# Tracked drilling rig that also clears the rock

**Who and why**
- Our contract crews drive headings in gassy mines. They swap a drill rig and a loader at every blast. One tracked machine must do both.
- Crews repair it underground, with hand tools and a grease gun.

**Drilling**
- Holes anywhere on a face 3 m wide, from 0.3 to 3 m above the floor, from one set-up.
- Depth at least 1.8 m in one pass.
- Thrust 12 kN, torque 190 N m at the rod.
- Rods in stock: 38 mm auger, 32 mm hexagon shank, 42 mm bit; 25 kg together.

**Clearing**
- At least 1.8 m³ of loose rock a minute, lumps to 350 mm.
- Deliver over rims 1.8 m high, straight behind or up to 40° to either side.

**Size and travel**
- At most 2.3 m wide over everything with the drill straight ahead; at most 15.5 t.
- Mean ground pressure at most 0.12 MPa.
- 0.25 m/s, also up 10°.

**Site**
- 660 V, three-phase, 50 Hz, by a 42 mm trailing cable. Motors total at most 80 kW.
- Electrics flameproof to IEC 60079-1, Group I. Power must be off before a switchgear cover opens.
- Mine water from a G1 hose. Wet, abrasive dust; two shifts a day.

**Volume and cost**
- 30 a year. Aim: 170,000 dollars direct cost each, with little money in tooling.
- We have a general works for machining, gear cutting, plate and tube work, welding, moulding and painting. Regular suppliers cover castings, forgings, springs, rubber, heat treatment, hydraulics and mine electrics.

## Design

**What the heading demands**

1. **Ground first.** At the 15.5 t limit, 152 kN / 0.12 MPa asks for 1.27 m² of track. Two tracks with 300 mm shoes and 2.22 m on the floor give 1.33 m². The load cases are drilling reaction, a jammed arm or chain, and one slipping track.

2. **Rock through the middle, drill on the right.** A 580 mm trough runs along the centre line. The boom column stands 680 mm to the right; switchgear, tank and levers stand on the left, where the operator walks. A central boom would stand in the rock's path. A second boom needs the left side and another drill motor, and the 80 kW is spent.

**Getting rock from floor to car**

3. **Gathering arms, not a bucket.** A throwing bucket needs headroom and shuttles the whole machine at each stroke. Two cranked arms work while it stands. At 1470 / 12.5 × 15/42 = 42 rpm they make 84 strokes a minute, so 1.8 m³ asks 21 litres a stroke. Each 15 kW motor gives 3 kN m at its crank, or 16.7 kN at the 180 mm pin radius. A shaft ties the cranks half a turn apart: the flow is even, and a stuck arm gets help from the other motor. The 1.8 m apron clears a path for tracks 1.6 m wide outside.

4. **One chain to the car.** Two conveyors need a drop between them and a second motor. One chain follows both the lift and swing joints. At 0.92 m/s the rock lies about 60 mm deep. 1.4 kN m on a 100 mm sprocket radius pulls 14 kN; the rock on the chain weighs about 4 kN. At the swing joint, spring-steel boards close the walls. Bent to 700 mm radius, 3.42 mm strip sees 206,000 × 3.42 / 1,400 = 503 MPa; 6 mm strip would see 883.

**Reaching and holding the hole**

5. **A beam that rolls round the boom.** The rod lies 0.89 m off the feed's tilt pin, and a ±180° roll joint puts that offset on any side. A plain boom needs more length or swing. For the upper left corner, 35° of swing and 15° of lift bring the tilt pin within 0.45 m, so less swing reaches it. The upper boom is 146 × 15.9 mm tube. Drilling with the beam underneath, about 25 kN m gives 25,000,000 / 191,000 = 131 MPa at its hub.

6. **Screw feed.** A feed cylinder needs ropes to double its stroke; a 48 × 16 mm two-start screw fits between the beam's channels. Thrust presses it back on the feed motor's thrust bearing; over 2.6 m its 39 mm core buckles only at about 34 kN. 125 cm³ × 6 MPa / 16 mm = 47 kN, or 17 kN at 0.36 efficiency.

**Moving 14 t on 18.5 kW**

7. **One travel motor.** Two of that size would break the power limit. A two-speed gearbox with steering clutches drives both sides through 18:44 spur pairs, module 8, 80 mm wide. A track slips at about 11 kN m: 11 / 0.176 m = 62.5 kN on the tooth, and 62,500 × 3.07 / (80 × 8) = 300 MPa at its root.

8. **Every axis against its load.** Masses are estimates: apron 2.7 t, trough 1.3, tail 1.4, booms 0.5, feed with drill 0.7.

| Axis | Needs | Gives |
|---|---|---|
| Tracks | 37 kN up 10° | 45 kN high gear, 91 low |
| Apron lift | 2.7 t × 1.2 m: 32 kN m | 76 |
| Tail lift | 82 kN m, loaded | 146 |
| Tail swing | 6 kN m, raised 20° | 11.5 |
| Boom swing | 7 kN m, 10° cross slope | 22 |
| Boom lift | 0.7 × 4.2 + 0.5 × 1.5 t m, drill run forward: 36 kN m | 40.5 |
| Roll | 0.7 t × 0.65 m: 4.5 kN m | 8 |
| Feed tilt | 0.7 t × 1 m: 7 kN m | 7.3 at its shortest lever |
| Feed swing | 7 kN m, on its side | 8.9 |
| Beam advance | 12 kN | 16 at 10 MPa |
| Spindle | 190 N m | 5.5 kW at 265 rpm: 198, less losses |

Cylinder locks, a self-locking worm at the roll joint and spring brakes on the tracks hold these loads with the pump off. Drilling adds loads that are held, not moved. The largest is at the far left corner: 12 kN × 2.18 m = 26 kN m on the boom swing, or 12 MPa in its locked cylinder. The beam's full push of 19.6 kN would make that about 20 MPa, over the pump's 16, so the swing cylinder and its lock are rated at 25 MPa. The lowest holes, with the beam underneath, add 12 kN × 1.48 m = 18 kN m to the weight on the boom lift, about 14 MPa in all. On the feed tilt the thrust puts 12 kN × 0.89 m = 10.7 kN m, or about 10 MPa before any weight; that is more than the 7.3 kN m this axis can move at its shortest lever, so its lock must hold it.

**Thirty a year without tooling**

9. **Weld what can be welded.** The cost aim rules out patterns for the gear cases: they are cut plate round turned cups. Castings remain where shape or number pays: 90 track shoes, the arms and claws, the roll housing and its boom hub. One plain lug serves in nine places.

10. **Flameproof box.** Thick plate flanges are ground after welding. Switches under both covers and an early contact in the isolator break the pilot core. Turning the isolator off cuts the supply too; if that is forgotten, it trips as a cover starts to lift.

**Making**
- S355 plate: laser or flame cut, folded, welded. Bearing seats are finished in line after welding.
- Wear plate: lip, chain floors, tail liners, sprockets, track runners.
- Hinge pins in 42CrMo4, turned; long shafts ground from bar. Bearing bushes in bronze.
- Final gears in 16MnCr5: hobbed, their bearing seats ground after carburising.
- Sand castings: the arms' and claws' rims lean 3° each way from the parting; the roll housing has 15 mm walls and a core.

**Bought**
- Motors, reducers, travel gearbox, bevel gears, worm wheel, chains, lead screw, drill, cylinders, valves, bearings and switchgear.

**Cables and hoses**
- The trailing cable enters a coupler on the left fender, then the box.
- Hoses and the drill's cable hang in a deep loop under the boom, which is their slack for roll and feed.
- Water cools the oil, then flushes the drill and feeds three dust sprays.

**Assembly**
1. Weld the frame; fit gearbox, final drives, rollers and tracks.
2. Build the apron with its drives and arms; pin it on with its jacks.
3. Join tail and trough, draw in the lift shaft, pin the cylinders, thread the chain.
4. Bolt on box, tank and valves.
5. Bolt on the pedestal; add booms, roll gear, feed and drill.
6. Lay hoses and cables, fill, bleed, test.

**Service**
- Hinge hubs take grease from outside through flush nipples.
- Spike tips drive out with a drift; claws come off two spring pins each.
- Screws tension both tracks and the conveyor chain.

**Check against the brief**
- Face 3 m wide, 0.3 to 3 m up: missed low down ahead of the apron. A level drill would meet the apron there, so those holes must slope down, and some on the right may stay out of reach. Level holes need a boom over a metre longer, and each metre adds 7 kN m to a boom lift with 4.5 in hand. Question to the buyer, to be answered before release: may the lowest holes slope down, and those out of reach wait for a second set-up? Within 0.6 m of the boom's own line, holes lean by up to 7°, as the feed tilts only 4.6° past the boom.
- Depth 1.8 m: met, about 2.0 m with the bit parked in the front guide: 2.45 m of feed less 0.45 m from there to the spike tips.
- Thrust 12 kN: met by the drives, 17 kN from the screw and 16 from the beam; to be tested in rock, first at the far left corner.
- Torque 190 N m: not shown. Two gear steps at about 2% loss each bring 198 down to 190, with nothing left for bearings and seals. The drill must be geared lower before release: 250 rpm gives 210, less losses.
- Rods: met; 32 mm hexagon chuck, and 44 mm guide bushes that pass the 42 mm bit.
- 1.8 m³/min: the chain has room; the arms' catch is to be tested.
- Lumps 350 mm: the narrowest gap is 548 mm; passage to be tested.
- Delivery over 1.8 m, to 40° either side: met. The skid clears 2.12 m straight behind and 1.94 m at full swing, or about 1.9 m under a 3 m roof; swing is 45°.
- Width: met, about 2.0 m over claws and hoses; 2.3 allowed.
- Mass: met, 13.9 t of 15.5; to be weighed.
- Ground pressure: met, 136 kN / 1.33 m² = 0.10 MPa, under 0.12.
- Travel: met, 0.30 m/s against 0.25, also up 10°, where high gear pulls 45 kN and 37 are needed.
- Supply: met, 660 V; 18.5 + 3 × 15 + 11 + 5.5 = 80 kW, just the limit.
- Flameproofing: to be tested. The hatch has 23 mm from inside to the nearest bolt hole.
- Power off before opening: missed unless the isolator is turned off first, which nothing forces. Otherwise the switches trip the supply as a cover starts to lift; to be tested. Before release, a bar worked by the isolator's handle must hold lid and hatch shut until it is off. Its shape has to be worked out, and how it keeps the isolator off until both covers are shut again; the model still lacks this bar.
- Water: met, G1 union.
- Wet dust, two shifts a day: not shown. Track and arm bushes have seals; bearing lives must be worked out, and the wear of chain and liners tried in wet rock.
- Repair with hand tools and grease gun: provided for under Service; a crew must try it underground.
- 170,000 dollars: not costed; parts and hours must be priced before release. Welded cases, shared lugs and bought gear units serve it.

**Trade-offs and open points**
- With the lip on the floor the trough climbs 32°; a lone round lump can roll back until more rock pushes it. This is open until 350 mm lumps have been tried; if they stay at the foot, the flights must be taller and the pan lower.
- No sensor stops the boom meeting the apron; the operator must watch. That is not enough: a limit valve must be added to halt the boom short of the apron, and the model has none yet.
- Track take-ups have no recoil spring, which suits only slow travel.
- At the motor's peak a jammed track could take 36 kN m, over three times the slipping load. The pinion's 52 mm neck would see about 530 MPa of shear and might twist, so the steering clutches are set to slip at 6 kN m. A slipping track asks 11 × 18/44 = 4.5 kN m of them, and at 6 the neck sees about 217 MPa; the setting is to be tested.
- Feed tilt has little in hand at its steepest angle, and the feed's mass is an estimate: weigh the feed, then try the tilt there with a rod in the chuck. If it stalls, the tilt cylinder must go from 80 to 90 mm bore.

design.py (build123d, millimetres) builds the pieces and their assembly, and ends with product, the parts list, where each made piece names the folder of its shop programs. Its other words: bodies: what moves as one, the first standing still; joins: how the copies of a body hold; joints: a tree, each at 0 in the pose drawn; stops: copies that meet at the end of a range; loops: pins that close a linkage; couples: gears, screws, belts and cables; cables: drawn only; order: each copy with the way it comes from, and how far; show: about six seconds of the product at work; along: threaded on before the wire is fixed; digs: goes into the ground; in_place: wound, tied or threaded where it sits; limbs: a latch, tab or flap that bends as part of its piece; yearly: how many are made in a year; spec: the ratings, loads, sizes and flows of such a product; lead: screwed in along its way; drives: what moves each axis; tools: tool points with their payload. Part 1 of 11:

FILE: design.py
"""Drill loader a crawler with gathering arms, a chain conveyor and one drill boom. x points to the tail, y to the right."""
import math
from functools import cache

from build123d import *


SIDES = LEFT, RIGHT = -1, 1
# Stock plate
T5, T6, T10, T12, T16, T19, T25, T32, T38, T50, T76 = 4.76, 6.35, 9.53, 12.7, 15.88, 19.05, 25.4, 31.75, 38.1, 50.8, 76.2
# Bolts ISO 4017, class 10.9, with a patch DIN 267-27 that locks and seals the thread: clearance hole, across flats, head height, pitch, tap drill
CLEAR = {4: 4.5, 6: 6.6, 8: 9, 10: 11, 12: 13.5, 16: 17.5, 20: 22}
FLATS = {6: 10, 8: 13, 10: 16, 12: 18, 16: 24, 20: 30}
HEAD = {6: 4, 8: 5.3, 10: 6.4, 12: 7.5, 16: 10, 20: 12.5}
PITCH = {4: 0.7, 6: 1, 8: 1.25, 10: 1.5, 12: 1.75, 16: 2, 20: 2.5, 32: 1.5}
CORE = {4: 3.3, 6: 5, 8: 6.8, 10: 8.5, 12: 10.2, 16: 14, 20: 17.5}
# The bearing seats of welded cups and lugs are finished in line after welding
# Fits: a pin in its bush, a pin in a cut lug, a boss in the hole it is welded into, a bush in its seat, a journal m6, a bearing's cup P7
RUN, LUG, SEAM, PRESS, SEAT, CUP = 0.12, 0.2, 0.2, 0.08, 0.02, 0.04
# Pivots: flanged pins in flanged bronze bushes
PIN, SMALL_PIN, BUSH_WALL, BUSH_LONG, BUSH_FLANGE, PIN_HEAD = 70, 50, 6, 38, 6, 15
PIN_BOLTS = {PIN: [(-51, 0), (51, 0)], SMALL_PIN: [(-41, 0), (41, 0)]}
HUB_D, HUB_LONG, HUB_SHORT, FORK, LOCK = 120, 104, 60, 117, 3.4
# Grease ways: thread of the nipple, cross hole, and how far along the pin that lies; spring pins that dowel a flange
NIPPLE, GREASE_D, GREASE_AT, DOWEL, DOWEL_LONG = 10, 5, 70, 13, 32
# Splines: how much thinner the teeth are than the gaps, and the neck that the hob runs out in
SPLINE_PLAY, RUN_OUT = 0.15, 24
# Cylinder eyes on grooved clevis pins: width of the eye by the size of its pin
CLEVIS, BIG_CLEVIS = 40, 50
EYE = {CLEVIS: 50, BIG_CLEVIS: 60}
EYE_GAP = {d: w / 2 + 1 for d, w in EYE.items()}
# Small pieces that serve in several places: how far a plain lug's eye stands from its foot, the flat pad, and the sunk screw's length
EYE_LUG, PAD_LONG, PAD_WIDE, SUNK_LONG = 80, 100, 50, 60
# Bearings ISO 355 and ISO 15, and lip seals: bore, outside, width
B32009, B32013, B32014, B32016, B32022, B32024 = (45, 75, 20), (65, 100, 23), (70, 110, 25), (80, 125, 29), (110, 170, 38), (120, 180, 38)
B30308, B22211, B3206, NA4910 = (40, 90, 25.25), (55, 100, 31), (30, 62, 23.8), (50, 72, 22)
J32009, J32013, J32014, J32016, J32022, J32024, J30308 = (size[0] + SEAT for size in (B32009, B32013, B32014, B32016, B32022, B32024, B30308))
SEAL_70, SEAL_100, SEAL_140, LIP_GRIP = (70, 95, 10), (100, 125, 10), (140, 165, 12), 0.6
# Bushes that run in grit have a seal in their flange; laminated shims, peeled to suit, set the taper bearings and the bevel mesh
BUSH_SEAL, SHIM = 4, 1
# Holes for cables
SMALL_WAY, LARGE_WAY = 30, 64
# Flameproof motors in frames 180 and 160: barrel, length, shaft, key; all have the flange FF300 of IEC 60072, for four M16
MOTOR_18, MOTOR_15, MOTOR_11 = (340, 620, 48, 14), (296, 560, 42, 12), (280, 520, 42, 12)
MOTOR_FLANGE_D, MOTOR_FLANGE, MOTOR_SPIGOT, MOTOR_CIRCLE, MOTOR_NECK, MOTOR_SHAFT = 350, 20, 250, 300, 240, 110
MOTOR_BOLTS = [(i * MOTOR_CIRCLE / math.sqrt(8), j * MOTOR_CIRCLE / math.sqrt(8)) for i in SIDES for j in SIDES]
# Hull: half width outside, front, rear, floor and top; spots are (x, z)
HULL, HULL_FRONT, HULL_REAR, HULL_FLOOR, HULL_TOP = 480, -750, 1560, 180, 700
HULL_IN, BILGE = HULL - T19, HULL_FLOOR + T38
CHEEK = HULL_IN - FORK - T19
HINGE_Y = HULL_IN - FORK / 2
APRON_HINGE, LIFT_HINGE, HORN_R = (-1050, 1075), (-600, 1160), 110
CHEEK_TOP = (1280, 1430)  # the fixed trough's wall, at its front and its rear
BULKHEAD_X, HULL_DECK = 440, (-1000, -330)
FENDER_FRONT, FENDER_REAR, FENDER_Y, FENDER_EDGE = -950, 1670, 880, 75
FENDER_STRAP = (110, 170)
FENDER_RIBS, PEDESTAL_RIBS = (-820, -350, 150, 700), (HULL_FRONT, -350, 150)
JACK_Y, JACK_BASE, RAM_Y, RAM_BASE = 200, (HULL_FRONT - EYE_LUG, 330), 385, (560, 540)
# Conveyor: half width inside; the strands lie WRAP over and under the line through shafts and hinges
TROUGH, WRAP, LINK, LINK_HIGH, LINK_GAP, LINK_WIDE = 290, 100, 100, 40, 24, 60
FLOOR, PAN, FLIGHT_HALF, FLIGHT_EVERY = WRAP - LINK_HIGH / 2, -WRAP - 40, 260, 4
# Each pan dips under the one behind it, so that the returning flights meet no edge: the slope of the dip, and the bend's radius
PAN_DIP, PAN_BEND = 11, 20
# At both hinges a knuckle, rolled about the axis, carries the floor on under the bevelled end of the one before it: its plate and arc, and the gap round it;
# how far that floor ends before the axis, and its bevel
KNUCKLE_THICK, KNUCKLE_ARC, KNUCKLE_GAP, FLOOR_BACK, FLOOR_BEVEL = 7.94, 75, 3, 39, 30
FLOOR_LAND = FLOOR - math.sqrt((FLOOR + KNUCKLE_GAP) ** 2 - FLOOR_BACK ** 2)
# Tracks
TRACK_Y, SHOE_WIDE, TRACK_PITCH, TRACK_LINKS, SHOE_PLATE, GROUSER = 650, 300, 135, 45, 14, 24
TRACK_LINK_HIGH, TRACK_LINK_WIDE, TRACK_GAP, TRACK_BUSH, SHOE_BOLTS = 70, 22, 60, 36, [(0, -44), (0, 44)]
# The flange of rollers and idler: its width at the root, its height and the taper of each flank; room between a sprocket's tooth and the shoe
TRACK_GUIDE, GUIDE_RISE, GUIDE_TAPER, TOOTH_ROOM = 50, 13, 4, 8
PIN_LINE = GROUSER + SHOE_PLATE + TRACK_LINK_HIGH / 2
IDLER_TREAD, ROLLER_TREAD, ROLLER_WIDE, SPROCKET_TEETH = 250, 170, 139, 9
IDLER_R = math.hypot((IDLER_TREAD + TRACK_LINK_HIGH) / 2, TRACK_PITCH / 2)
SPROCKET_R = TRACK_PITCH / 2 / math.sin(math.pi / SPROCKET_TEETH)
RAIL_R = SPROCKET_R * math.cos(math.pi / SPROCKET_TEETH) - TRACK_LINK_HIGH / 2
IDLER, SPROCKET, HEEL = (-1121, PIN_LINE + IDLER_R), (1340, 335), (1100, PIN_LINE)
ROLLERS = [(-770 + 445 * k, PIN_LINE + (TRACK_LINK_HIGH + ROLLER_TREAD) / 2) for k in range(5)]
TRACK_FRAME, TRACK_FRAME_LOW, TRACK_FRAME_REAR = 76, 130, 1090
TRACK_OUT = TRACK_FRAME + T25
# The runner's ends along the upper run; the track frame's rear corner is cut back, so that the final drive's cover draws out past it
RUNNER_ENDS, FRAME_NOTCH = (190, 2110), [(TRACK_FRAME_REAR, 255), (980, 355)]
TRACK_TIES, TIE_Z, TIE_SIZE = (-560, -110, 780), 310, 152.4
SLIDER_BOLTS, SLIDER_BACK = [(0, -80), (0, 80)], 85
# Two brackets keep the upper run from running off sideways; they are bolted, under round caps, to bosses on the track frame
TRACK_BOSSES, BOSS_D, BOSS_LONG, BOSS_BOLTS = [(-735, 335), (-50, 315), (330, 335), (520, 435)], 114.3, 70, [(-30, 0), (30, 0)]
FRONT_BRACKET = [(-1100, 375), (-960, 420), (-830, 440), (-790, 270), (-680, 270), (-630, 455), (-425, 460), (-425, 530), (-885, 550), (-995, 470), (-1120, 420)]
REAR_BRACKET = [(-205, 165), (55, 165), (55, 205), (-25, 205), (-25, 425), (105, 425), (260, 330), (400, 330), (480, 370), (815, 355), (860, 280), (930, 280), (930, 320), (890, 320), (710, 540), (470, 545),
                (430, 430), (330, 400), (250, 440), (250, 560), (170, 560), (170, 470), (-205, 470), (-205, 535), (-125, 535), (-125, 575), (-270, 575), (-270, 425), (-75, 425), (-75, 205), (-205, 205)]
# The shoe's plate is spot-faced for its bolts: diameter, and the thickness left
SHOE_SPOT, SHOE_SEAT = 34, 12
# Take-ups of the tracks: travel, how far its middle lies ahead, the screw, how far that stands off the wall, and the gap before its nut
TAKE_UP, TAKE_UP_AHEAD, TAKE_UP_SCREW, TAKE_UP_OFF, TAKE_UP_GAP = 70, 25, 180, 24, 20
# Final drives, packed with grease, their covers and spindles set on flange sealant; lengths run outward from the hull
DRIVE_MODULE, DRIVE_TEETH, DRIVE_ANGLE, DRIVE_SHIFT, DRIVE_FACE, DRIVE_GAP, BACKLASH = 8, (18, 44), 25, 0.2, 80, 6, 0.3
DRIVE_CENTRES = DRIVE_MODULE * sum(DRIVE_TEETH) / 2
PINION_RISE = math.radians(18)  # keeps the case under the track's upper run
PINION = (SPROCKET[0] - DRIVE_CENTRES * math.cos(PINION_RISE), SPROCKET[1] + DRIVE_CENTRES * math.sin(PINION_RISE))
SPROCKET_SEAT, HUB_NECK, HUB_SPIGOT, HUB_END = TRACK_Y - HULL - T50 / 2, 200, 140, 202
PINION_SPLINE, PINION_END, PINION_NECK, SPINDLE_FLANGE, SPINDLE_HOLE, HUB_NIPPLE = (3, 20), -188, -128, 18, 18, (0, 30)
CASE_R, CASE_WALL, HUB_SPACER = (210, 110), 24, HUB_END - DRIVE_GAP - 2 * B32016[2]
# The cover is recessed for the gears, and its bolt heads are sunk clear of the track chain
COVER_RECESS, COVER_SPOT, COVER_SEAT, NECK_HOLE, PINION_CAP = T25 - T12, 35, T25 - 8, HUB_NECK + 3, 100
GEAR_ROOM, COVER_POCKETS = T76 + COVER_RECESS, [(2 * (r - CASE_WALL), (x, 0)) for r, x in zip(CASE_R, (0, DRIVE_CENTRES))]
# Travel gearbox and pump
GEARBOX_FRONT, GEARBOX_REAR, GEARBOX_HALF, CLUTCH_Y, TRAVEL_RATIO, FOOT_SHIM, GEARBOX_FOOT = 900, 1310, 190, 400, 80, 2, 16
GEARBOX_FEET, TRAVEL_Z = [(x, y) for x in (GEARBOX_FRONT + 22, GEARBOX_REAR - 20) for y in (-230, 230)], 445
PUMP_AT, PUMP_FEET = (-130, 400), [(x, y) for x in (-200, -130) for y in (-160, 160)]
# On the fenders
BOX_X, BOX_Y, BOX_HIGH = (-900, -310), (-840, -515), 470
BOX_FEET = [(x, y) for x in (BOX_X[0] - 25, BOX_X[1] + 25) for y in (-800, -560)]
VALVE_X, VALVE_Y, VALVE_FEET = (-110, 300), -600, [(x, -685) for x in (-70, 260)]
TANK_X, TANK_Y, TANK_Z = (335, 790), (-860, -560), (HULL_TOP + T10 + PAD_WIDE, 1250)
TANK_FEET = [(x, y) for x in (400, 730) for y in (-530,)] + [(TANK_X[1] + 35, y) for y in (-820, -600)]
COUPLER_AT, COUPLER_FEET = (1420, -780), [(x, y) for x in (-80, 80) for y in (-55, 55)]
PEDESTAL_X, PEDESTAL_Y, PEDESTAL_WEBS = (-880, 260), (560, 800), (-760, -190, 190)
PEDESTAL_FEET = [(x, y) for x in (-760, -450, -50, 220) for y in (525, 845)]
SIGNAL_X, SIGNAL_Y, SIGNAL_Z, STOP_FEET = 510, 700, (165, 345), [(x, 780) for x in (545, 655)]
HOOD_X, HOOD_Y, HOOD_Z, LAMP_D = (-1090, -830), (-605, -375), (1330, 1740), 190
LAMP_WAY = (HOOD_X[1] - 40, sum(HOOD_Y) / 2)
# Apron: its spots are (s, h), along the deck from the lip and above the deck
LIP_AT, APRON_SLOPE, APRON_HALF, LIP_LONG, MOUTH = (-3200, 470), 20.5, 900, 400, 660
APRON = Pos(LIP_AT[0], 0, LIP_AT[1]) * Rot(0, -APRON_SLOPE, 0)
SIDE_IN, WALL_OUT, APRON_KEEL = APRON_HALF - T12, TROUGH + T12, (770, -330)
LEFT_BACK, RIGHT_BACK, BACK_HIGH = [(1880, -APRON_HALF), (2175, -350)], [(1790, APRON_HALF), (1910, 520)], 180
CRANK_S, CRANK_Y, CRANK_R, DISC_D, SHAFT_H = 830, 590, 180, 500, -150
GUIDE_S, GUIDE_Y, GUIDE_D, ARM_LOW = 1350, 640, 128, 14
ARM_NOSE, ARM_TAIL, ARM_HALF, ARM_HUB, CLAW_LONG, CLAW_HALF, CLAW_PINS = -330, 770, 65, 190, 370, 25, [(35, 90), (120, 90)]
CLAW_BOSS, ARM_WALL = 5, ARM_HUB / 2 + 10 - HUB_D / 2
# Spindle and crankpin are welded into the disc in grooves of 45 degrees, which the weld fills: the spindle's head, and the depth of both grooves
SPINDLE_HEAD, SPINDLE_GROOVE, CRANKPIN_GROOVE = 140, 26, 16
# Arm drive, its cases packed with grease and their covers set on flange sealant
BEVEL_MODULE, BEVEL_TEETH, BEVEL_FACE, PINION_KEY, TIMING_D = 8, (15, 42), 50, (14, 9, 90, 5.5), 50
# Each bevel pinion slides on two keys between two packs of shims; leaves moved from one pack to the other set its mesh, and the shaft's end bolt clamps the stack
# These lengths run from the crank's axis: the lug of the nose bearing, the end of the shaft, the pinion's two faces, the timing shaft's main bearing
NOSE_LUG, SHAFT_END, PINION_FRONT, PINION_BACK, TIMING_SEAT, SHIM_PACK, CASE_MOUTH, CASE_NOTCH = 86.5, 90.5, 126, 226, 263, 3, 366, (228, 80)
NOSE_RING, NOSE_D, PINION_KEY_AT, TIMING_CUP = SHAFT_END - 0.5, 58, (PINION_FRONT + PINION_BACK) / 2, 125
PINION_NOSE = NOSE_RING + NA4910[2] + SHIM_PACK
TIMING_KEYWAY, LEAD_IN, LEAD_ANGLE = PINION_KEY_AT + PINION_KEY[2] / 2 - SHAFT_END, 2, 30
CRANK_PHASE = 90 - 2.5 * 360 / BEVEL_TEETH[1]
CASE_FRONT, CASE_BACK, CASE_OUT, CASE_TOP, CASE_LOW = 627, 1085, 780, -38, -229
WHEEL_TOP, WHEEL_LOW, SPLINE_LOW, CRANK_SPLINE, GASKET, CAP_SEAT = -170, -252, -238, (2, 36), 1.5, 1.2
REDUCER_LONG, REDUCER_DROP, REDUCER_SPIGOT, REDUCER_FOOT, REDUCER_RATIO = 220, 90, 110, 18, 12.5
ARM_PLATE_Y, JACK_EYE, JACK_RIB, FOOT_WIDE, FOOT_BORE = 357, (1640, -400), 1540, 240, 57.15
GUIDE_LOW, GUIDE_HIGH = 8, 2 * BUSH_LONG + 1
GUARD_HIGH, GUIDE_TOP, CRANKPIN_TOP = 380, GUIDE_LOW + GUIDE_HIGH + BUSH_FLANGE + 0.5, ARM_LOW + ARM_HUB + BUSH_FLANGE + 0.5
# Cylinders: bore, rod, closed length, stroke, pin
JACK = (80, 45, 580, 230, CLEVIS)
# Lifting trough: its spots are (u, h), along and above the line through its hinge
LIFT_SLOPE, SWING_U, SIDE_TOP, PANEL_Y, LIFT_END = 13, 2480, 285, 490, 2350
LIFT = Pos(LIFT_HINGE[0], 0, LIFT_HINGE[1]) * Rot(0, -LIFT_SLOPE, 0)
LOW_PAN, PAN_RAMP = PAN - 25, (2000, 2170)
LIFT_PAN = [(28, PAN - T10 / 2), (PAN_RAMP[0], PAN - T10 / 2), (PAN_RAMP[1], LOW_PAN - T10 / 2), (LIFT_END, LOW_PAN - T10 / 2)]
SLEW_BASE, SLEW_Y, SLEW_H = 1510, 230, -235
LIFT_RIBS, RAM_EYE, KEEL, TONGUE = (400, SLEW_BASE - EYE_LUG - T12, 2175), (1900, -225), -307, 2
PANEL_FOOT = [(-35, 175), (760, 0), (1500, 0)]
PANEL_LEG = [(1530, -60), (1500, -215), (2030, -320), (2365, -95), (2325, 85), (LIFT_END, SIDE_TOP + T10)]
PIVOT_WAY, PIVOT_COVER, SUNK_HEAD = 140, FLOOR - 0.5 - TONGUE - T38 - PIN_HEAD, 27
PANEL_RIB, LEDGE_BLOCKS = (1920, SIDE_TOP - 10), (2100, 2280)
CABLE_WAY, TAIL_WAY = (-220, -217), (-100, -217)
# Spring strips bridge the swing joint: each is bolted to the lifting trough, and its other end to a slider, which runs through a slot in the tail's wall
STRIP_FROM, STRIP_REACH, STRIP_THICK, STRIP_H = 1830, 1200, 3.42, (83, 313)
# A packing under its front end brings each in line with the tail's liner; the ends of both are ground to a ramp: its angle and land
PACKING_FROM, STRIP_RAMP, STRIP_LAND = STRIP_FROM - 40, 25, 1
STRIP_BOLTS, LINER_FROM, LINER_TOP = [(u, sum(STRIP_H) / 2) for u in (1920, 1980, 2040)], 560, (2000, 336)
# The slider's half length; its pin, and the slot in the tail's rail that this runs in; the height of the slot in the wall
SLIDER_HALF, SLIDER_PIN_Y, SLIDER_RUN, SLIDER_SLOT = 32, 326, (635, 1145), 28
SLIDER_AT = (860, SIDE_TOP - 10 - T12 - SLIDER_SLOT / 2)
SLIDER_SCREWS = [(SLIDER_AT[0] + u, SLIDER_AT[1]) for u in (-17, 17)]
# The walls end in formers that flare out; at the end of the swing those inside the bend make one arc, on which the strips lie: its radius, each one's angle
SWING_RANGE, FORMER_R, FORMER_ARC, FORMER_HIGH, LIFT_DISC = 45, 700, 20.5, SIDE_TOP - LOW_PAN + T10, 720
FORMER_ROOT = round((TROUGH + FORMER_R) * math.tan(math.radians(SWING_RANGE / 2)))
FORMER_TIP = FORMER_ROOT - FORMER_R * math.sin(math.radians(FORMER_ARC))
# A horn on the tip of each front former leads the returning flights in: its length and its underside
HORN_LONG, HORN_LOW = 100, -130
# Tail: its spots are (u, h) from the swing pin; its floor lies TAIL_DROP lower
TAIL = LIFT * Pos(SWING_U, 0, 0)
TAIL_FRONT, TAIL_DROP, TURN_R, TAIL_FOOT = 150, 14, TROUGH - 5, SIDE_TOP - 10 - FORMER_HIGH
HEAD_SHAFT, HEAD_D, HEAD_RATIO, HEAD_PLATE, GUARD_U, GUARD_LONG = (2765, -TAIL_DROP), 60, 16, (-235, 185), 1400, 1260
# The chain's take-up: travel, and how far its middle lies ahead
HEAD_TAKE_UP, HEAD_AHEAD = 110, 45
HEAD_KEY, HUB_KEY_AT, HUB_SCREW_AT, HEAD_HOLE, SHAFT_COVERS = (18, 11, 110, 7), -14, 32, 74, (24, 205)
# A sleeve on the head reducer slides in the guard's bracket, and hides the coupling wherever the take-up stands: tube, its length, the hole for it, the collar that it sits on
SLEEVE_TUBE, SLEEVE_LONG, SLEEVE_WAY, SLEEVE_COLLAR = (133.35, T5), 280, 141, (123.3, 96, 30)
TAIL_MOTOR_U, TAIL_MOTOR_Y, TAIL_MOTOR_H, TAIL_BRACKET_Y, TAIL_BRACKETS = 1790, -490, 125 - TAIL_DROP, -670, (1790, 2485)
GUARD_BOLTS, TAIL_RIB = (-20, 130), 540
# The boxed brackets that brace the tail's front: the underside of both shelves, their nose and edge, the boss and the window in their cheek, the lamp cable's way
BRACE_H, BRACE_NOSE, BRACE_Y, BRACE_BOSS, BRACE_WINDOW, BRACE_WAY = (-180, 40), 310, 440, (470, -55), (360, -55), (343, 355)
# Three like bars stiffen each wall: their length and lean; the foot and turn of that over the bracket, that under it, and that behind it
BAR_HIGH, BAR_LEAN = SIDE_TOP - 10 - T12 - BRACE_H[1] - T19, 18
BRACE_BARS = [Pos(500, BRACE_H[1] + T19), Pos(TAIL_RIB, -340, T38) * Rot(0, 0, 90) * Rot(0, 180, 0), Pos(1020, 0) * Rot(0, 0, -BAR_LEAN)]
# The skid that keeps the lowered tail's pan off a mine car's rim
SKID = [(880, -130), (880, -190), (1020, -250), (1120, -250), (1290, -165), (1290, -130)]
# The tail lamp stands on the left former: its angle from the root, its height, its bolts, and where its cable leaves the wall
LAMP_ARC, LAMP_H, LAMP_BOLTS, TAIL_LAMP_WAY = 6, 160, [(-70, 0), (70, 0)], (470, CABLE_WAY[1])
RAM, SLEW, SHAFT_BAR, COUPLING_LONG = (80, 45, 830, 450, CLEVIS), (100, 50, 800, 340, CLEVIS), 41.275, 320
# Pedestal and column; the column's spots are (x, z) from the swing axis and the floor
BOOM_Y, SWING_X, PEDESTAL_TOP, EAR_Z, EAR_POST = 680, -450, 1345, 1676, 180
COLUMN = Pos(SWING_X, BOOM_Y, 0)
COLUMN_HALF, COLUMN_LOW, COLUMN_HIGH, COLUMN_FRONT = 120, PEDESTAL_TOP + 16, 1640, -300
BOOM_PIN, HOIST_BASE, SWING_LEVER, SWINGER_BASE = (-150, 1780), (-430, 1450), 230, 650
COLUMN_NOSE, COLUMN_TOP, COLUMN_SLOTS = -440, 1868, [(-300, 1775), (-235, 1515)]
SWINGER_BOX, COLUMN_PIN_D, COLUMN_PIN_LONG = (165, 320), 69.8, EAR_Z - PEDESTAL_TOP + 2 * T19 + 4
WATER_AT, JUNCTION_U = (BOOM_Y + 40, 1000), 2410
SHIELD = [(-1290, 1235), (PEDESTAL_X[0], PEDESTAL_TOP - T19)]
SHIELD_EDGE, TOE_AT = PEDESTAL_Y[1] + 12, (140, 48)  # the outer edge of the pedestal's sloping foot, and the lifting eye on it
# Boom: its spots are (u, h), along and above its axis, from a point that lies HEEL_OFF before and above its pin
BOOM_SLOPE, BOOM_LONG, HEEL_U, HEEL_OFF, LOWER_TUBE, UPPER_TUBE = 17.3, 3220, 130, (18, 57), (215.9, T12), (146.05, T16)
BOOM_HINGE = COLUMN * Pos(BOOM_PIN[0], 0, BOOM_PIN[1]) * Rot(0, 0, 180) * Rot(0, -BOOM_SLOPE, 0)
BOOM = BOOM_HINGE * Pos(HEEL_OFF[0], 0, HEEL_OFF[1])
HEEL_LONG = 2 * (COLUMN_HALF - BUSH_FLANGE) - 1
HOIST_EYE, TILT_BASE, BOOM_VALVE_U, CLAMP_U, ROLL_U = (1200, -190), (2465, 145), 860, 2990, 1370
# Roll gear, packed with grease, its cover and caps set on flange sealant: z runs forward, y up
ROLL_BACK, ROLL_FRONT, ROLL_WIDE, ROLL_WALL, ROLL_SPIGOT, ROLL_MOUTH, ROLL_COVER = -60, 202, 160, 15, 100, 290, 346
WORM_MODULE, WHEEL_TEETH, WORM_D, WORM_LONG, WHEEL_FACE, WHEEL_D = 6, 44, 72, 104, 56, 283
WORM_ANGLE = math.degrees(math.asin(WORM_MODULE / WORM_D))
WORM_LEAD = math.pi * WORM_MODULE / math.cos(math.radians(WORM_ANGLE))
WORM_Y, ROLL_MIDDLE = (WORM_D + WHEEL_TEETH * WORM_LEAD / math.pi) / 2, T19 + ROLL_WIDE / 2
ROLL_FACE, ROLL_END, ROLL_KEY, WORM_KEY, WORM_STUB = 2 * T19 + ROLL_WIDE, 2 * T19 + ROLL_WIDE + 86, (32, 18, 110, 11), (10, 8, 40, 5), 38
ROLL_KEY_AT = ROLL_END - ROLL_MIDDLE - 28
WORM_END, WORM_KEY_AT, WORM_CUP, WORM_BARREL = 145, 149, 125, 160
WORM_SPIGOT, WORM_CAP = WORM_END - 100 - B30308[2], 10
# Its housing is a steel casting, parted through the worm's axis. Oval sections of its belly and its crest: z, half width, top, bottom
ROLL_BELLY = [(ROLL_BACK, 140, 132, -262), (-25, 184, 172, -308), (30, 218, 206, -344), (ROLL_MIDDLE, 234, 222, -360), (150, 226, 215, -352), (184, 212, 203, -339), (ROLL_FRONT, 198, 190, -326)]
ROLL_CREST = [(-15, 50, 200, 110), (10, 92, 262, 85), (50, 122, 305, 65), (ROLL_MIDDLE, 135, 326, 56), (200, 128, 321, 66), (285, 114, 315, 90), (315, 98, 305, 110)]
GATE_PAD = (-ROLL_BELLY[3][1], sum(ROLL_BELLY[3][2:]) / 2)
# The rooms in them; the boss of the rear bearing and the shoulder in it; the hole for the core's print, and those that hold it on the mill
BELLY_ROOM = [(-44, 140, 130, -263), (-10, 178, 166, -302), (35, 204, 192, -330), (100, 219, 207, -345), (145, 212, 201, -338), (178, 198, 188, -324)]
CREST_ROOM = [(-1, 52, 200, 112), (20, 82, 252, 98), (55, 107, 290, 80), (100, 120, 311, 71), (200, 113, 306, 81), (298, 93, 296, 112)]
REAR_BOSS, REAR_SHOULDER, REAR_SEAT, PRINT_HOLE, HOLD_HOLES = 205, 150, T19 + 3, 80, 116
# The lamp's ring is cast on under the cover: its middle, its mouth, its radius there, and the draft of all that is drawn from the sand
RING_Y, RING_MOUTH, RING_R, DRAFT = -281, 300, 100, 1.5
# The upper boom's cast hub: (radius, length) at its foot, shoulder, waist and nose; the flutes that its bolts lie in; its flange
BOOM_HUB, HUB_FLUTE, HUB_FLANGE = [(142, 0), (138, 95), (104, 175), (100, 230)], 38, 296
# Feed: its spots are (u, h), forward from the tilt pin and above it
FEED_SLOPE, POST_TOP, TILT_EYE, ACTUATOR_HIGH, ACTUATOR_Y = 1.9, 290, (-145, 205), 120, 120
FEED = Pos(*(BOOM * Pos(BOOM_LONG, 0, 0)).position) * Rot(0, 0, 180) * Rot(0, -FEED_SLOPE, 0)
CRADLE_H, CRADLE_U, CRADLE_HALF, CRADLE_GIBS = 440, (-330, 230), 140, (-240, 140)
KING, KING_SPLINE, KING_TEETH, SLEEVE_LOW, KING_LOW = 80, (3, 30), (60, 130), 168, 161.5
KING_COLLAR = CRADLE_H - POST_TOP - T19 - ACTUATOR_HIGH
BEAM_U, CHANNEL, BEAM_GAP, BEAM_TIES = (-2100, 1530), (152.4, 50.8, 7.94), 100, (-1550, -600, 350, 1280)
BEAM_LOW = CRADLE_H + T32 + T10
BEAM_TOP, BEAM_MIDDLE = BEAM_LOW + CHANNEL[0], BEAM_LOW + CHANNEL[0] / 2
GIB_LONG, GIB_Y, GIB_HIGH, GIB_BOLTS, GIB_PLAY = 160, (80, 80 + 57.15), 28.575, [(-50, 119), (50, 119)], 0.6
ADVANCE_Y, ADVANCE_H, ADVANCE_U = -200, 490, (-150, BEAM_U[1] - EYE_LUG)
SPIKE_D, SPIKE_U, SLEEVE_D, SLEEVE_WALL, TIP_LONG, SHANK = 53.975, (1280, 1930), 88.9, 17.462, 85, 25
SPIKE_Y = BEAM_GAP / 2 + CHANNEL[2] + SLEEVE_D / 2
SCREW_D, SCREW_LEAD, SCREW_END, SCREW_FLAT, FEED_PLATE, NUT_U, PUSHER_END = 48, 16, 30, 11, -1880, -1700, -1253
# The feed nut's flange is bolted to the carriage's fork, and a bronze steady to the middle guide's: the screw is carried at both
NUT_D, NUT_LONG, NUT_FLANGE, FORK_GAP, STEADY, STEADY_BORE, SCREW_NOSE = 68, 100, 10, 54, 88.9, 50, BEAM_U[1] + 14
NUT_BOLTS, STEADY_BOLTS = [(x, y) for x in (-36, 36) for y in (-30, 30)], [(-31, 31), (31, 31)]
# Eye bolts DIN 580 M12 for the drag rope: ring outside and inside, height of its middle; their places; the middle guide's friction plungers
EYE_BOLT, CARRIAGE_EYE, GUIDE_EYE, PLUNGERS = (54, 30, 26), (-1620, 170), (-130, 170), [(-90, -66), (-90, 66)]
ROD_H, GUIDE_U, GUIDE_FOOT, GUIDE_HEAD, GUIDE_BUSH, GUIDE_FORK = 890, (88, 1563), (-160, 100), 130, 70, -50
CARRIAGE_U, CARRIAGE_HALF, CARRIAGE_GIBS, FEED_STROKE = (-2090, -1590), 200, (-2000, -1675), 2450
SLIDE_H, CHUCK_END, FREE_FEED = BEAM_TOP + T10, 760, GUIDE_U[0] + GUIDE_FORK - PUSHER_END
GUIDE_STROKE = FEED_STROKE - FREE_FEED
CHUCK_FLATS, CHUCK_BOLT = 32, Pos(0, 0, CHUCK_END - 28) * Rot(0, 90, 0) * Pos(0, 0, 34)
DRILL_U, DRILL_H, DRILL_D, DRILL_MOTOR, DRILL_GEARS, DRILL_RATIOS = -2050, 835, 330, 470, 72, (2.4, 2.32)
SWINGER, HOIST, TILTER, ADVANCE = (125, 50, 510, 280, CLEVIS), (125, 63, 840, 495, BIG_CLEVIS), (80, 40, 595, 365, CLEVIS), (50, 32, 1150, 900, CLEVIS)
HOIST_GLAND = 135
# Flameproof box: flame path and bolts; what it holds
FLAME_PATH, BOX_FLANGE, DEVICE_FOOT, DEVICE_PLATE = 45, 14, 74, 6
# The faces of the flame paths are ground after welding; no bolt hole opens into the box
FACED = 0.4
BOX_FRAME, BOX_LID, BOX_HATCH = T32 - FACED, T19 - FACED, T12 - FACED
HANDLE_AT, EARTH_AT, DRAIN_AT, BANK_FOOT, SIGHT_BOLTS = (-610, 1028), (-790, 1112), (560, -800), 18, [(0, -45), (0, 45)]
GLAND_D, BOARD, BOARD_AT, BOARD_HOLES, CHASSIS_HOLES = 32, (110, 70), (-398, 1020), (96, 56), (460, 320)
PLATE_Z, PLATE_BOLTS, FILTER_AT, FILLER_AT = 905, [(-45, 0), (45, 0)], (425, -690), (700, -640)
# The trailing cable and its entry; how far a cover switch's plunger stands off the wall and reaches from the switch's middle; its bolts
SUPPLY_D, ENTRY_AT, ENTRY_D, PLUNGER_OFF, PLUNGER_REACH, SWITCH_BOLTS = 42, (-610, 1060), 60, 66, 75, [(-34, 0), (34, 0)]
# The shrouds round the cover bolts: how far they reach outside and inside the bolts, and the room for a socket
SHROUD_OUT, SHROUD_IN, SHROUD_ROOM = 10, 32, 30
# On the valve stand: its top, and the height and places of control station and water valve; the oil cooler in the tank's back
STAND_TOP, STAND_Z, STATION_X, COCKS_X, COOLER_AT = 1275, 1225, 15, 220, (600, 890)
STATION_BOLTS, STATION_STOP = [(0, -108), (0, 108)], Pos(0, -65)
# Dust sprays: along and above each back plate of the apron, and in the tail's right wall
APRON_SPRAY, TAIL_SPRAY = (200, 120), (2860, 165)
# Cables and hoses
HOSE, POWER, SIGNAL, WIRE = 16, 18, 12, 6
SHEATH, SLEEVE = "black rubber", "#d4d6d4 plastic"


# Places


def upright(y):
    """For a plate drawn in the side view, which grows from y toward the viewer."""
    return Pos(0, y, 0) * Rot(90, 0, 0)


def wall(side, inner, thick):
    """A side-view plate with its inner face at inner from the middle; side is -1 on the left and 1 on the right."""
    return upright(-inner if side < 0 else inner + thick)


def walls(inner, thick, on=Pos()):
    return [on * wall(side, inner, thick) for side in (-1, 1)]


def lugs(on, y, pin=CLEVIS):
    """The two side-view lugs that take a cylinder's eye at y."""
    return walls(EYE_GAP[pin], T19, on * Pos(0, y, 0))


def flat_lugs(on, z):
    return [on * up(z - EYE_GAP[CLEVIS] - T19), on * up(z + EYE_GAP[CLEVIS])]


def ribs(on, x, thick, y=0, z=0):
    """A plate drawn in y and z for the right side, and its twin turned round for the left."""
    return [on * Pos(x + thick, -y, z) * Rot(0, 0, 180) * across(0), on * Pos(x, y, z) * across(0)]


def shelves(on, z, thick, x=0, y=0):
    """A plate drawn in plan for the right side, and its twin turned over for the left."""
    return [on * Pos(x, -y, z + thick) * Rot(180, 0, 0), on * Pos(x, y, z)]


def bushes(on, length):
    """Both ends of a hub whose middle is at on."""
    return [on * up(-length / 2), on * up(length / 2, True)]


def across(x):
    """For a piece drawn in y and z, which grows from x along x."""
    return Location(Plane.YZ.offset(x))


def axle(spot, y, side):
    """For a round piece at spot of the side view, with its z along side times y."""
    return Pos(spot[0], y, spot[1]) * Rot(-90 * side, 0, 0)


def toward(a, b):
    """The frame at a of the side view whose x points to b."""
    return Pos(a[0], 0, a[1]) * Rot(0, -math.degrees(math.atan2(b[1] - a[1], b[0] - a[0])), 0)


def aimed(a, b, pin):
    """The frame at a whose x points to b and whose y lies along pin."""
    return Location(Plane(a, b - a, (b - a).cross(Vector(pin))))


def up(z, flip=False):
    return Pos(0, 0, z) * Rot(180 * flip, 0, 0)


def spots(on, points, z, flip=False):
    return [on * Pos(x, y) * up(z, flip) for x, y in points]


ON_HEAD = up(-PIN_HEAD, True)


def point(on, x=0, y=0, z=0):
    return (on * Pos(x, y, z)).position


def way(on, x, y, z):
    return point(on, x, y, z) - on.position


def side_view(on, spot):
    """Where spot of a link's side view lies in that of the machine."""
    p = point(on, spot[0], 0, spot[1])
    return p.X, p.Z


def polar(r, degrees, centre=(0, 0)):
    return centre[0] + r * math.cos(math.radians(degrees)), centre[1] + r * math.sin(math.radians(degrees))


def circle_of(count, d, start=0, centre=(0, 0)):
    return [polar(d / 2, start + 360 * k / count, centre) for k in range(count)]


def corners(w, h, centre=(0, 0)):
    return [(centre[0] + i * w / 2, centre[1] + j * h / 2) for i in (-1, 1) for j in (-1, 1)]


def shifted(points, by):
    return [(x + by[0], y + by[1]) for x, y in points]


def both_sides(*half):
    """An outline that is symmetric about x = 0, from the corners of its right half."""
    return [*half, *((-p[0], *p[1:]) for p in half[::-1] if p[0])]


def both_edges(*half):
    """An outline that is symmetric about y = 0, from the corners of its upper half."""
    return [*half, *((p[0], -p[1], *p[2:]) for p in half[::-1] if p[1])]


def dipped(front, bend, end):
    """The middle line of a pan that dips from bend to its end."""
    return [(front, PAN - T10 / 2), (bend, PAN - T10 / 2), (end, PAN - T10 / 2 - (end - bend) * math.tan(math.radians(PAN_DIP)))]


# Sketch features


def outline(*points, mode=Mode.ADD):
    """A polygon; a third number rounds that corner."""
    if sum(a[0] * b[1] - a[1] * b[0] for a, b in zip(points, points[1:] + points[:1])) < 0:
        points = points[::-1]
    face = Face(Wire.make_polygon([p[:2] for p in points]))
    for x, y, r in (p for p in points if len(p) > 2):
        face = face.fillet_2d(r, [min(face.vertices(), key=lambda v: math.hypot(v.X - x, v.Y - y))])
    add(face, mode=mode)


def panel(x0, x1, y0, y1, r=0, mode=Mode.ADD):
    outline(*((x, y, r) if r else (x, y) for x, y in ((x0, y0), (x1, y0), (x1, y1), (x0, y1))), mode=mode)


def window(x0, x1, y0, y1, r=10):
    panel(x0, x1, y0, y1, r, Mode.SUBTRACT)


def disc(d, *points):
    with Locations(*points or [(0, 0)]):
        Circle(d / 2)


def holes(d, *points):
    with Locations(*points or [(0, 0)]):
        Circle(d / 2, mode=Mode.SUBTRACT)


def slots(d, travel, *points):
    with Locations(*points):
        SlotCenterToCenter(travel, d, mode=Mode.SUBTRACT)


def eye(centre, r, *points):
    """A lug: a round end at centre with tangents to the first and the last of points, which run anticlockwise."""
    touch = lambda p, turn: polar(r, math.degrees(math.atan2(p[1] - centre[1], p[0] - centre[0]) + turn * math.acos(r / math.dist(p[:2], centre))), centre)
    outline(centre, touch(points[0], -1), *points, touch(points[-1], 1))
    disc(2 * r, centre)


def pin_seat(d, centre=(0, 0)):
    """The hole for a flanged pin, with the two threads that lock it."""
    holes(d + LUG, centre)
    holes(12, *shifted(PIN_BOLTS[d], centre))


def steps(outside, inside=(), z=0, edge=1):
    """The half section of a turned piece: (diameter, length) or (diameter, diameter, length) from the bottom up. Outer corners are chamfered."""
    def contour(rows):
        level, out = z, []
        for *sizes, length in rows:
            out += [(sizes[0] / 2, level), (sizes[-1] / 2, level + length)]
            level += length
        return out
    ring = contour(outside) + contour(inside or [(0, sum(row[-1] for row in outside))])[::-1]
    ring = [Vector(*p) for p, q in zip(ring, ring[1:] + ring[:1]) if math.dist(p, q) > 1e-6]
    ring = [p for a, p, b in zip(ring[-1:] + ring, ring, ring[1:] + ring[:1]) if abs((p - a).cross(b - p).Z) > 1e-6]
    points = []
    for a, p, b in zip(ring[-1:] + ring, ring, ring[1:] + ring[:1]):
        size = min(edge, 0.3 * (a - p).length, 0.3 * (b - p).length)
        square = size and p.X > 0 and (p - a).cross(b - p).Z > 0 and abs((p - a).dot(b - p)) < 1e-6
        points += [p + (a - p).normalized() * size, p + (b - p).normalized() * size] if square else [p]
    outline(*((p.X, p.Y) for p in points))


def strip(line, thick, radius):
    """The section of a folded plate: line is its mid-surface, radius that inside the bends."""
    add(Face(Wire(Wire.make_polygon(line, close=False).fillet_2d(radius + thick / 2, Wire.make_polygon(line, close=False).vertices().filter_by(
        lambda v: min(math.hypot(v.X - x, v.Y - y) for x, y in line[1:-1]) < 1e-6)).edges()).offset_2d(thick / 2, Kind.INTERSECTION)))
    for end, before in ((line[0], line[1]), (line[-1], line[-2])):
        with Locations(Pos(*end) * Rot(0, 0, math.degrees(math.atan2(end[1] - before[1], end[0] - before[0])))):
            Rectangle(thick, 2 * thick, align=(Align.MIN, Align.CENTER), mode=Mode.SUBTRACT)


def tooth_half(module, teeth, backlash, angle, r):
    """Half the angle that an involute tooth covers at radius r."""
    pitch_r, involute = module * teeth / 2, lambda a: math.tan(a) - a
    return (math.pi * module / 2 - backlash) / 2 / pitch_r + involute(angle) - involute(math.acos(min(1, pitch_r * math.cos(angle) / r)))


def tooth_gaps(module, teeth, backlash, shift=0, pressure=20):
    """The gaps that a hob leaves: involute flanks on rounded roots. A tooth stands on +x."""
    pitch_r, angle, tip = module * teeth / 2, math.radians(pressure), 0.25 * module
    backlash -= 2 * shift * module * math.tan(angle)
    deep = (1.25 - shift) * module - tip
    wide = (math.pi * module / 2 - backlash) / 2 + deep * math.tan(angle) + tip / math.cos(angle)
    root = []
    for lean in (math.radians(a) for a in (0, 25, 45, 80 - pressure, 88 - pressure)):
        x, y = pitch_r - deep - tip * math.cos(lean), -deep * math.tan(lean) - tip * math.sin(lean)
        root.append((math.hypot(x, y), math.atan2(y, x) + (wide + deep * math.tan(lean)) / pitch_r))
    radii = [root[-1][0] + (pitch_r + (1 + shift) * module + 1 - root[-1][0]) * (k / 6) ** 1.4 for k in range(1, 7)]
    flank = root[-1:] + [(r, tooth_half(module, teeth, backlash, angle, r)) for r in radii]
    left, right = ([[polar(r, math.degrees(f(a))) for r, a in part] for part in (root, flank)] for f in (lambda a: a, lambda a: 2 * math.pi / teeth - a))
    edges = [Edge.make_spline([Vector(*p) for p in part]) for part in left + right]
    edges += [Edge.make_line(left[0][0], right[0][0]), Edge.make_three_point_arc(left[1][-1], polar(radii[-1], 180 / teeth), right[1][-1])]
    return Sketch([Rot(0, 0, 360 * k / teeth) * Face(Wire(edges)) for k in range(teeth)])


# Solid features


def rod(d, z0, z1, *points, on=Pos(), mode=Mode.ADD):
    with Locations(*spots(on, points or [(0, 0)], (z0 + z1) / 2)):
        Cylinder(d / 2, abs(z1 - z0), mode=mode)


def bore(d, z0, z1, *points, on=Pos()):
    rod(d, z0, z1, *points, on=on, mode=Mode.SUBTRACT)


def block(x0, x1, y0, y1, z0, z1, r=0, mode=Mode.ADD):
    """A box, with its edges along z rounded to r."""
    solid = Solid.make_box(x1 - x0, y1 - y0, z1 - z0, Plane((x0, y0, z0)))
    add(solid.fillet(r, solid.edges().filter_by(Axis.Z)) if r else solid, mode=mode)

def drafted(half, *points):
    """A casting's body: the anticlockwise outline lies on the parting, and its rim leans in by 3 degrees toward both sides."""
    ring = [Vector(*p) for p in points]
    inward = [Vector(0, 0, 1).cross(b - a).normalized() for a, b in zip(ring, ring[1:] + ring[:1])]
    inner = [p + (a + b) * half * math.tan(math.radians(3)) / (1 + a.dot(b)) for p, a, b in zip(ring, inward[-1:] + inward, inward)]
    add(Solid.make_loft([Wire.make_polygon([p + Vector(0, 0, z) for p in rim]) for rim, z in ((inner, -half), (ring, 0), (inner, half))], ruled=True))


def drilled(d, depth, on, *points):
    """Blind holes that go down from the plane z = 0 of on, with the drill's point."""
    bore(d, -depth, 0, *points, on=on)
    with Locations(*spots(on, points or [(0, 0)], -depth, True)):
        Cone(d / 2, 0, 0.3 * d, align=(Align.CENTER, Align.CENTER, Align.MIN), mode=Mode.SUBTRACT)


def tapped(size, depth, on, *points):
    """Blind threads that go down from the plane z = 0 of on; the drill goes two pitches further."""
    bore(size, -depth, 0, *points, on=on)
    bore(CORE[size], -depth - 2 * PITCH[size], -depth, *points, on=on)


def threads(size, depth, on, *points, male=False):
    """The threads of a bought piece, from the plane z = 0 of on to depth along its z."""
    return [{"male": male, "d": size, "pitch": PITCH[size], "from": list(point(on, x, y)), "to": list(point(on, x, y, depth))} for x, y in points or [(0, 0)]]


def key_seat(d, key, z, twin=False):
    """The seat for a key DIN 6885 A on the +x side of a shaft, and its twin on the other; key is (width, height, length, depth in the shaft)."""
    with BuildSketch(*map(Plane, key_places(d, key, z)[:1 + twin]), mode=Mode.PRIVATE) as seat:
        SlotOverall(key[2], key[0])
    extrude(seat.sketch, key[1], mode=Mode.SUBTRACT)


def pin_bolts(pin, d):
    """The two bolts through the head of a flanged pin."""
    return spots(pin, PIN_BOLTS[d], -PIN_HEAD, True)


def key_way(d, key, z0, z1):
    block(0, d / 2 - key[3] + key[1] + 0.4, -key[0] / 2, key[0] / 2, z0, z1, mode=Mode.SUBTRACT)


def key_ways(d, key, z0, z1):
    """Two keyways, half a turn apart."""
    reach = d / 2 - key[3] + key[1] + 0.4
    block(-reach, reach, -key[0] / 2, key[0] / 2, z0, z1, mode=Mode.SUBTRACT)


def neck(d, z0, z1):
    with BuildSketch(Plane.XZ, mode=Mode.PRIVATE) as groove:
        panel(d / 2, d, z0, z1)
    revolve(Plane.XZ * groove.sketch_local, Axis.Z, mode=Mode.SUBTRACT)


def spline_tip(spline):
    return spline[0] * (spline[1] + 2)


def spline_root(spline):
    return spline[0] * (spline[1] - 2.5)


def spline_teeth(spline, z0, z1):
    """Hobs an involute spline; spline is (module, teeth)."""
    extrude(up(z0) * tooth_gaps(*spline, SPLINE_PLAY), z1 - z0, dir=(0, 0, 1), mode=Mode.SUBTRACT)


def spline_bore(spline, z0, z1):
    """It centres on the tips of the shaft's teeth."""
    bore(spline_tip(spline), z0, z1)
    extrude(up(z0) * tooth_gaps(*spline, 0), z1 - z0, dir=(0, 0, 1))
    bore(spline_root(spline) + 1.5, z0, z1)


def grease_way(on, reach):
    """From a nipple's thread at z = 0 of on along its z, and out at the side after reach."""
    bore(NIPPLE, 0, NIPPLE, on=on)
    drilled(CORE[NIPPLE], reach + GREASE_D, on * up(0, True))
    bore(GREASE_D, 0, PIN, on=on * up(reach) * Rot(-90, 0, 0))


def nipple_hole(on, wall):
    """From the round surface at z = 0 of on down through wall, for a flush nipple."""
    bore(NIPPLE, -14, 1, on=on)
    bore(CORE[NIPPLE], -wall - 3, 0, on=on)


def key_place(d, key, z):
    return Location(Plane((d / 2 - key[3], 0, z), (0, 0, 1), (1, 0, 0)))


def key_places(d, key, z):
    return [Rot(0, 0, turn) * key_place(d, key, z) for turn in (0, 180)]


# Families of pieces


def flanged_pin(d, length):
    """With its grease way, and the centre hole that it is turned and ground on."""
    with BuildPart() as part:
        with BuildSketch(Plane.XZ):
            steps([(d + 56, PIN_HEAD), (d - RUN, length - 4), (d - RUN, d - 3, 4)], z=-PIN_HEAD)
        revolve(axis=Axis.Z)
        bore(CLEAR[12], -PIN_HEAD, 0, *PIN_BOLTS[d])
        grease_way(up(-PIN_HEAD), PIN_HEAD + GREASE_AT)
        with Locations(up(length, True)):
            Cone(2.6, 0, 4.5, align=(Align.CENTER, Align.CENTER, Align.MIN), mode=Mode.SUBTRACT)
    return part.part


def flanged_bush(d, play=0, pocket=BUSH_SEAL):
    """The pocket in its flange takes a seal where it runs in grit, and else holds grease."""
    seat = [(d + 2 * pocket, pocket)] if pocket else []
    with BuildPart() as part:
        with BuildSketch(Plane.XZ):
            steps([(d + 28, BUSH_FLANGE), (d + 2 * BUSH_WALL + PRESS, BUSH_LONG)], [*seat, (d + play, BUSH_FLANGE + BUSH_LONG - pocket)], z=-BUSH_FLANGE, edge=0.5 if pocket else 1)
        revolve(axis=Axis.Z)
    return part.part


def bush_seal(d):
    """In its bush's frame; the lip points outward, so that grease purges past it."""
    with BuildPart() as part:
        with BuildSketch(Plane.XZ):
            outline(*shifted([(BUSH_SEAL, 0), (BUSH_SEAL, BUSH_SEAL), (1.5, BUSH_SEAL), (-LIP_GRIP, 1), (1.5, 0)], (d / 2, -BUSH_FLANGE)))
        revolve(axis=Axis.Z)
    return part.part


def shim(d, big):
    with BuildPart() as part:
        rod(big, 0, SHIM)
        bore(d + 0.2, 0, SHIM)
    return part.part


def bearing_ring(size, outer):
    """One ring of a rolling bearing, each with half the room of the rollers."""
    d, big, width = size
    middle = (d + big) / 2
    with BuildPart() as part:
        with BuildSketch(Plane.XZ):
            steps([(big if outer else middle - 0.2, width)], [(middle + 0.2 if outer else d, width)], edge=1.5)
        revolve(axis=Axis.Z)
    return part.part


def lip_seal(size):
    d, big, width = size
    with BuildPart() as part:
        with BuildSketch(Plane.XZ):
            outline((big / 2, 0), (big / 2, width), (d / 2 + 4, width), (d / 2 - LIP_GRIP, width / 2 + 1), (d / 2 - LIP_GRIP, width / 2 - 1), (d / 2 + 4, 0))
        revolve(axis=Axis.Z)
    return part.part


def parallel_key(key):
    with BuildPart() as part:
        with BuildSketch():
            SlotOverall(key[2], key[0])
        extrude(amount=key[1])
    return part.part


def round_pin(d, length):
    with BuildPart() as part:
        with BuildSketch(Plane.XZ):
            steps([(d, length)], z=-length / 2)
        revolve(axis=Axis.Z)
    return part.part


def grommet(hole):
    """Its lip lies on z = 0."""
    with BuildPart() as part:
        with BuildSketch(Plane.XZ):
            steps([(hole + 0.6, T12), (hole + 12, 3)], [(hole - 8, T12 + 3)], z=-T12)
        revolve(axis=Axis.Z)
    return part.part
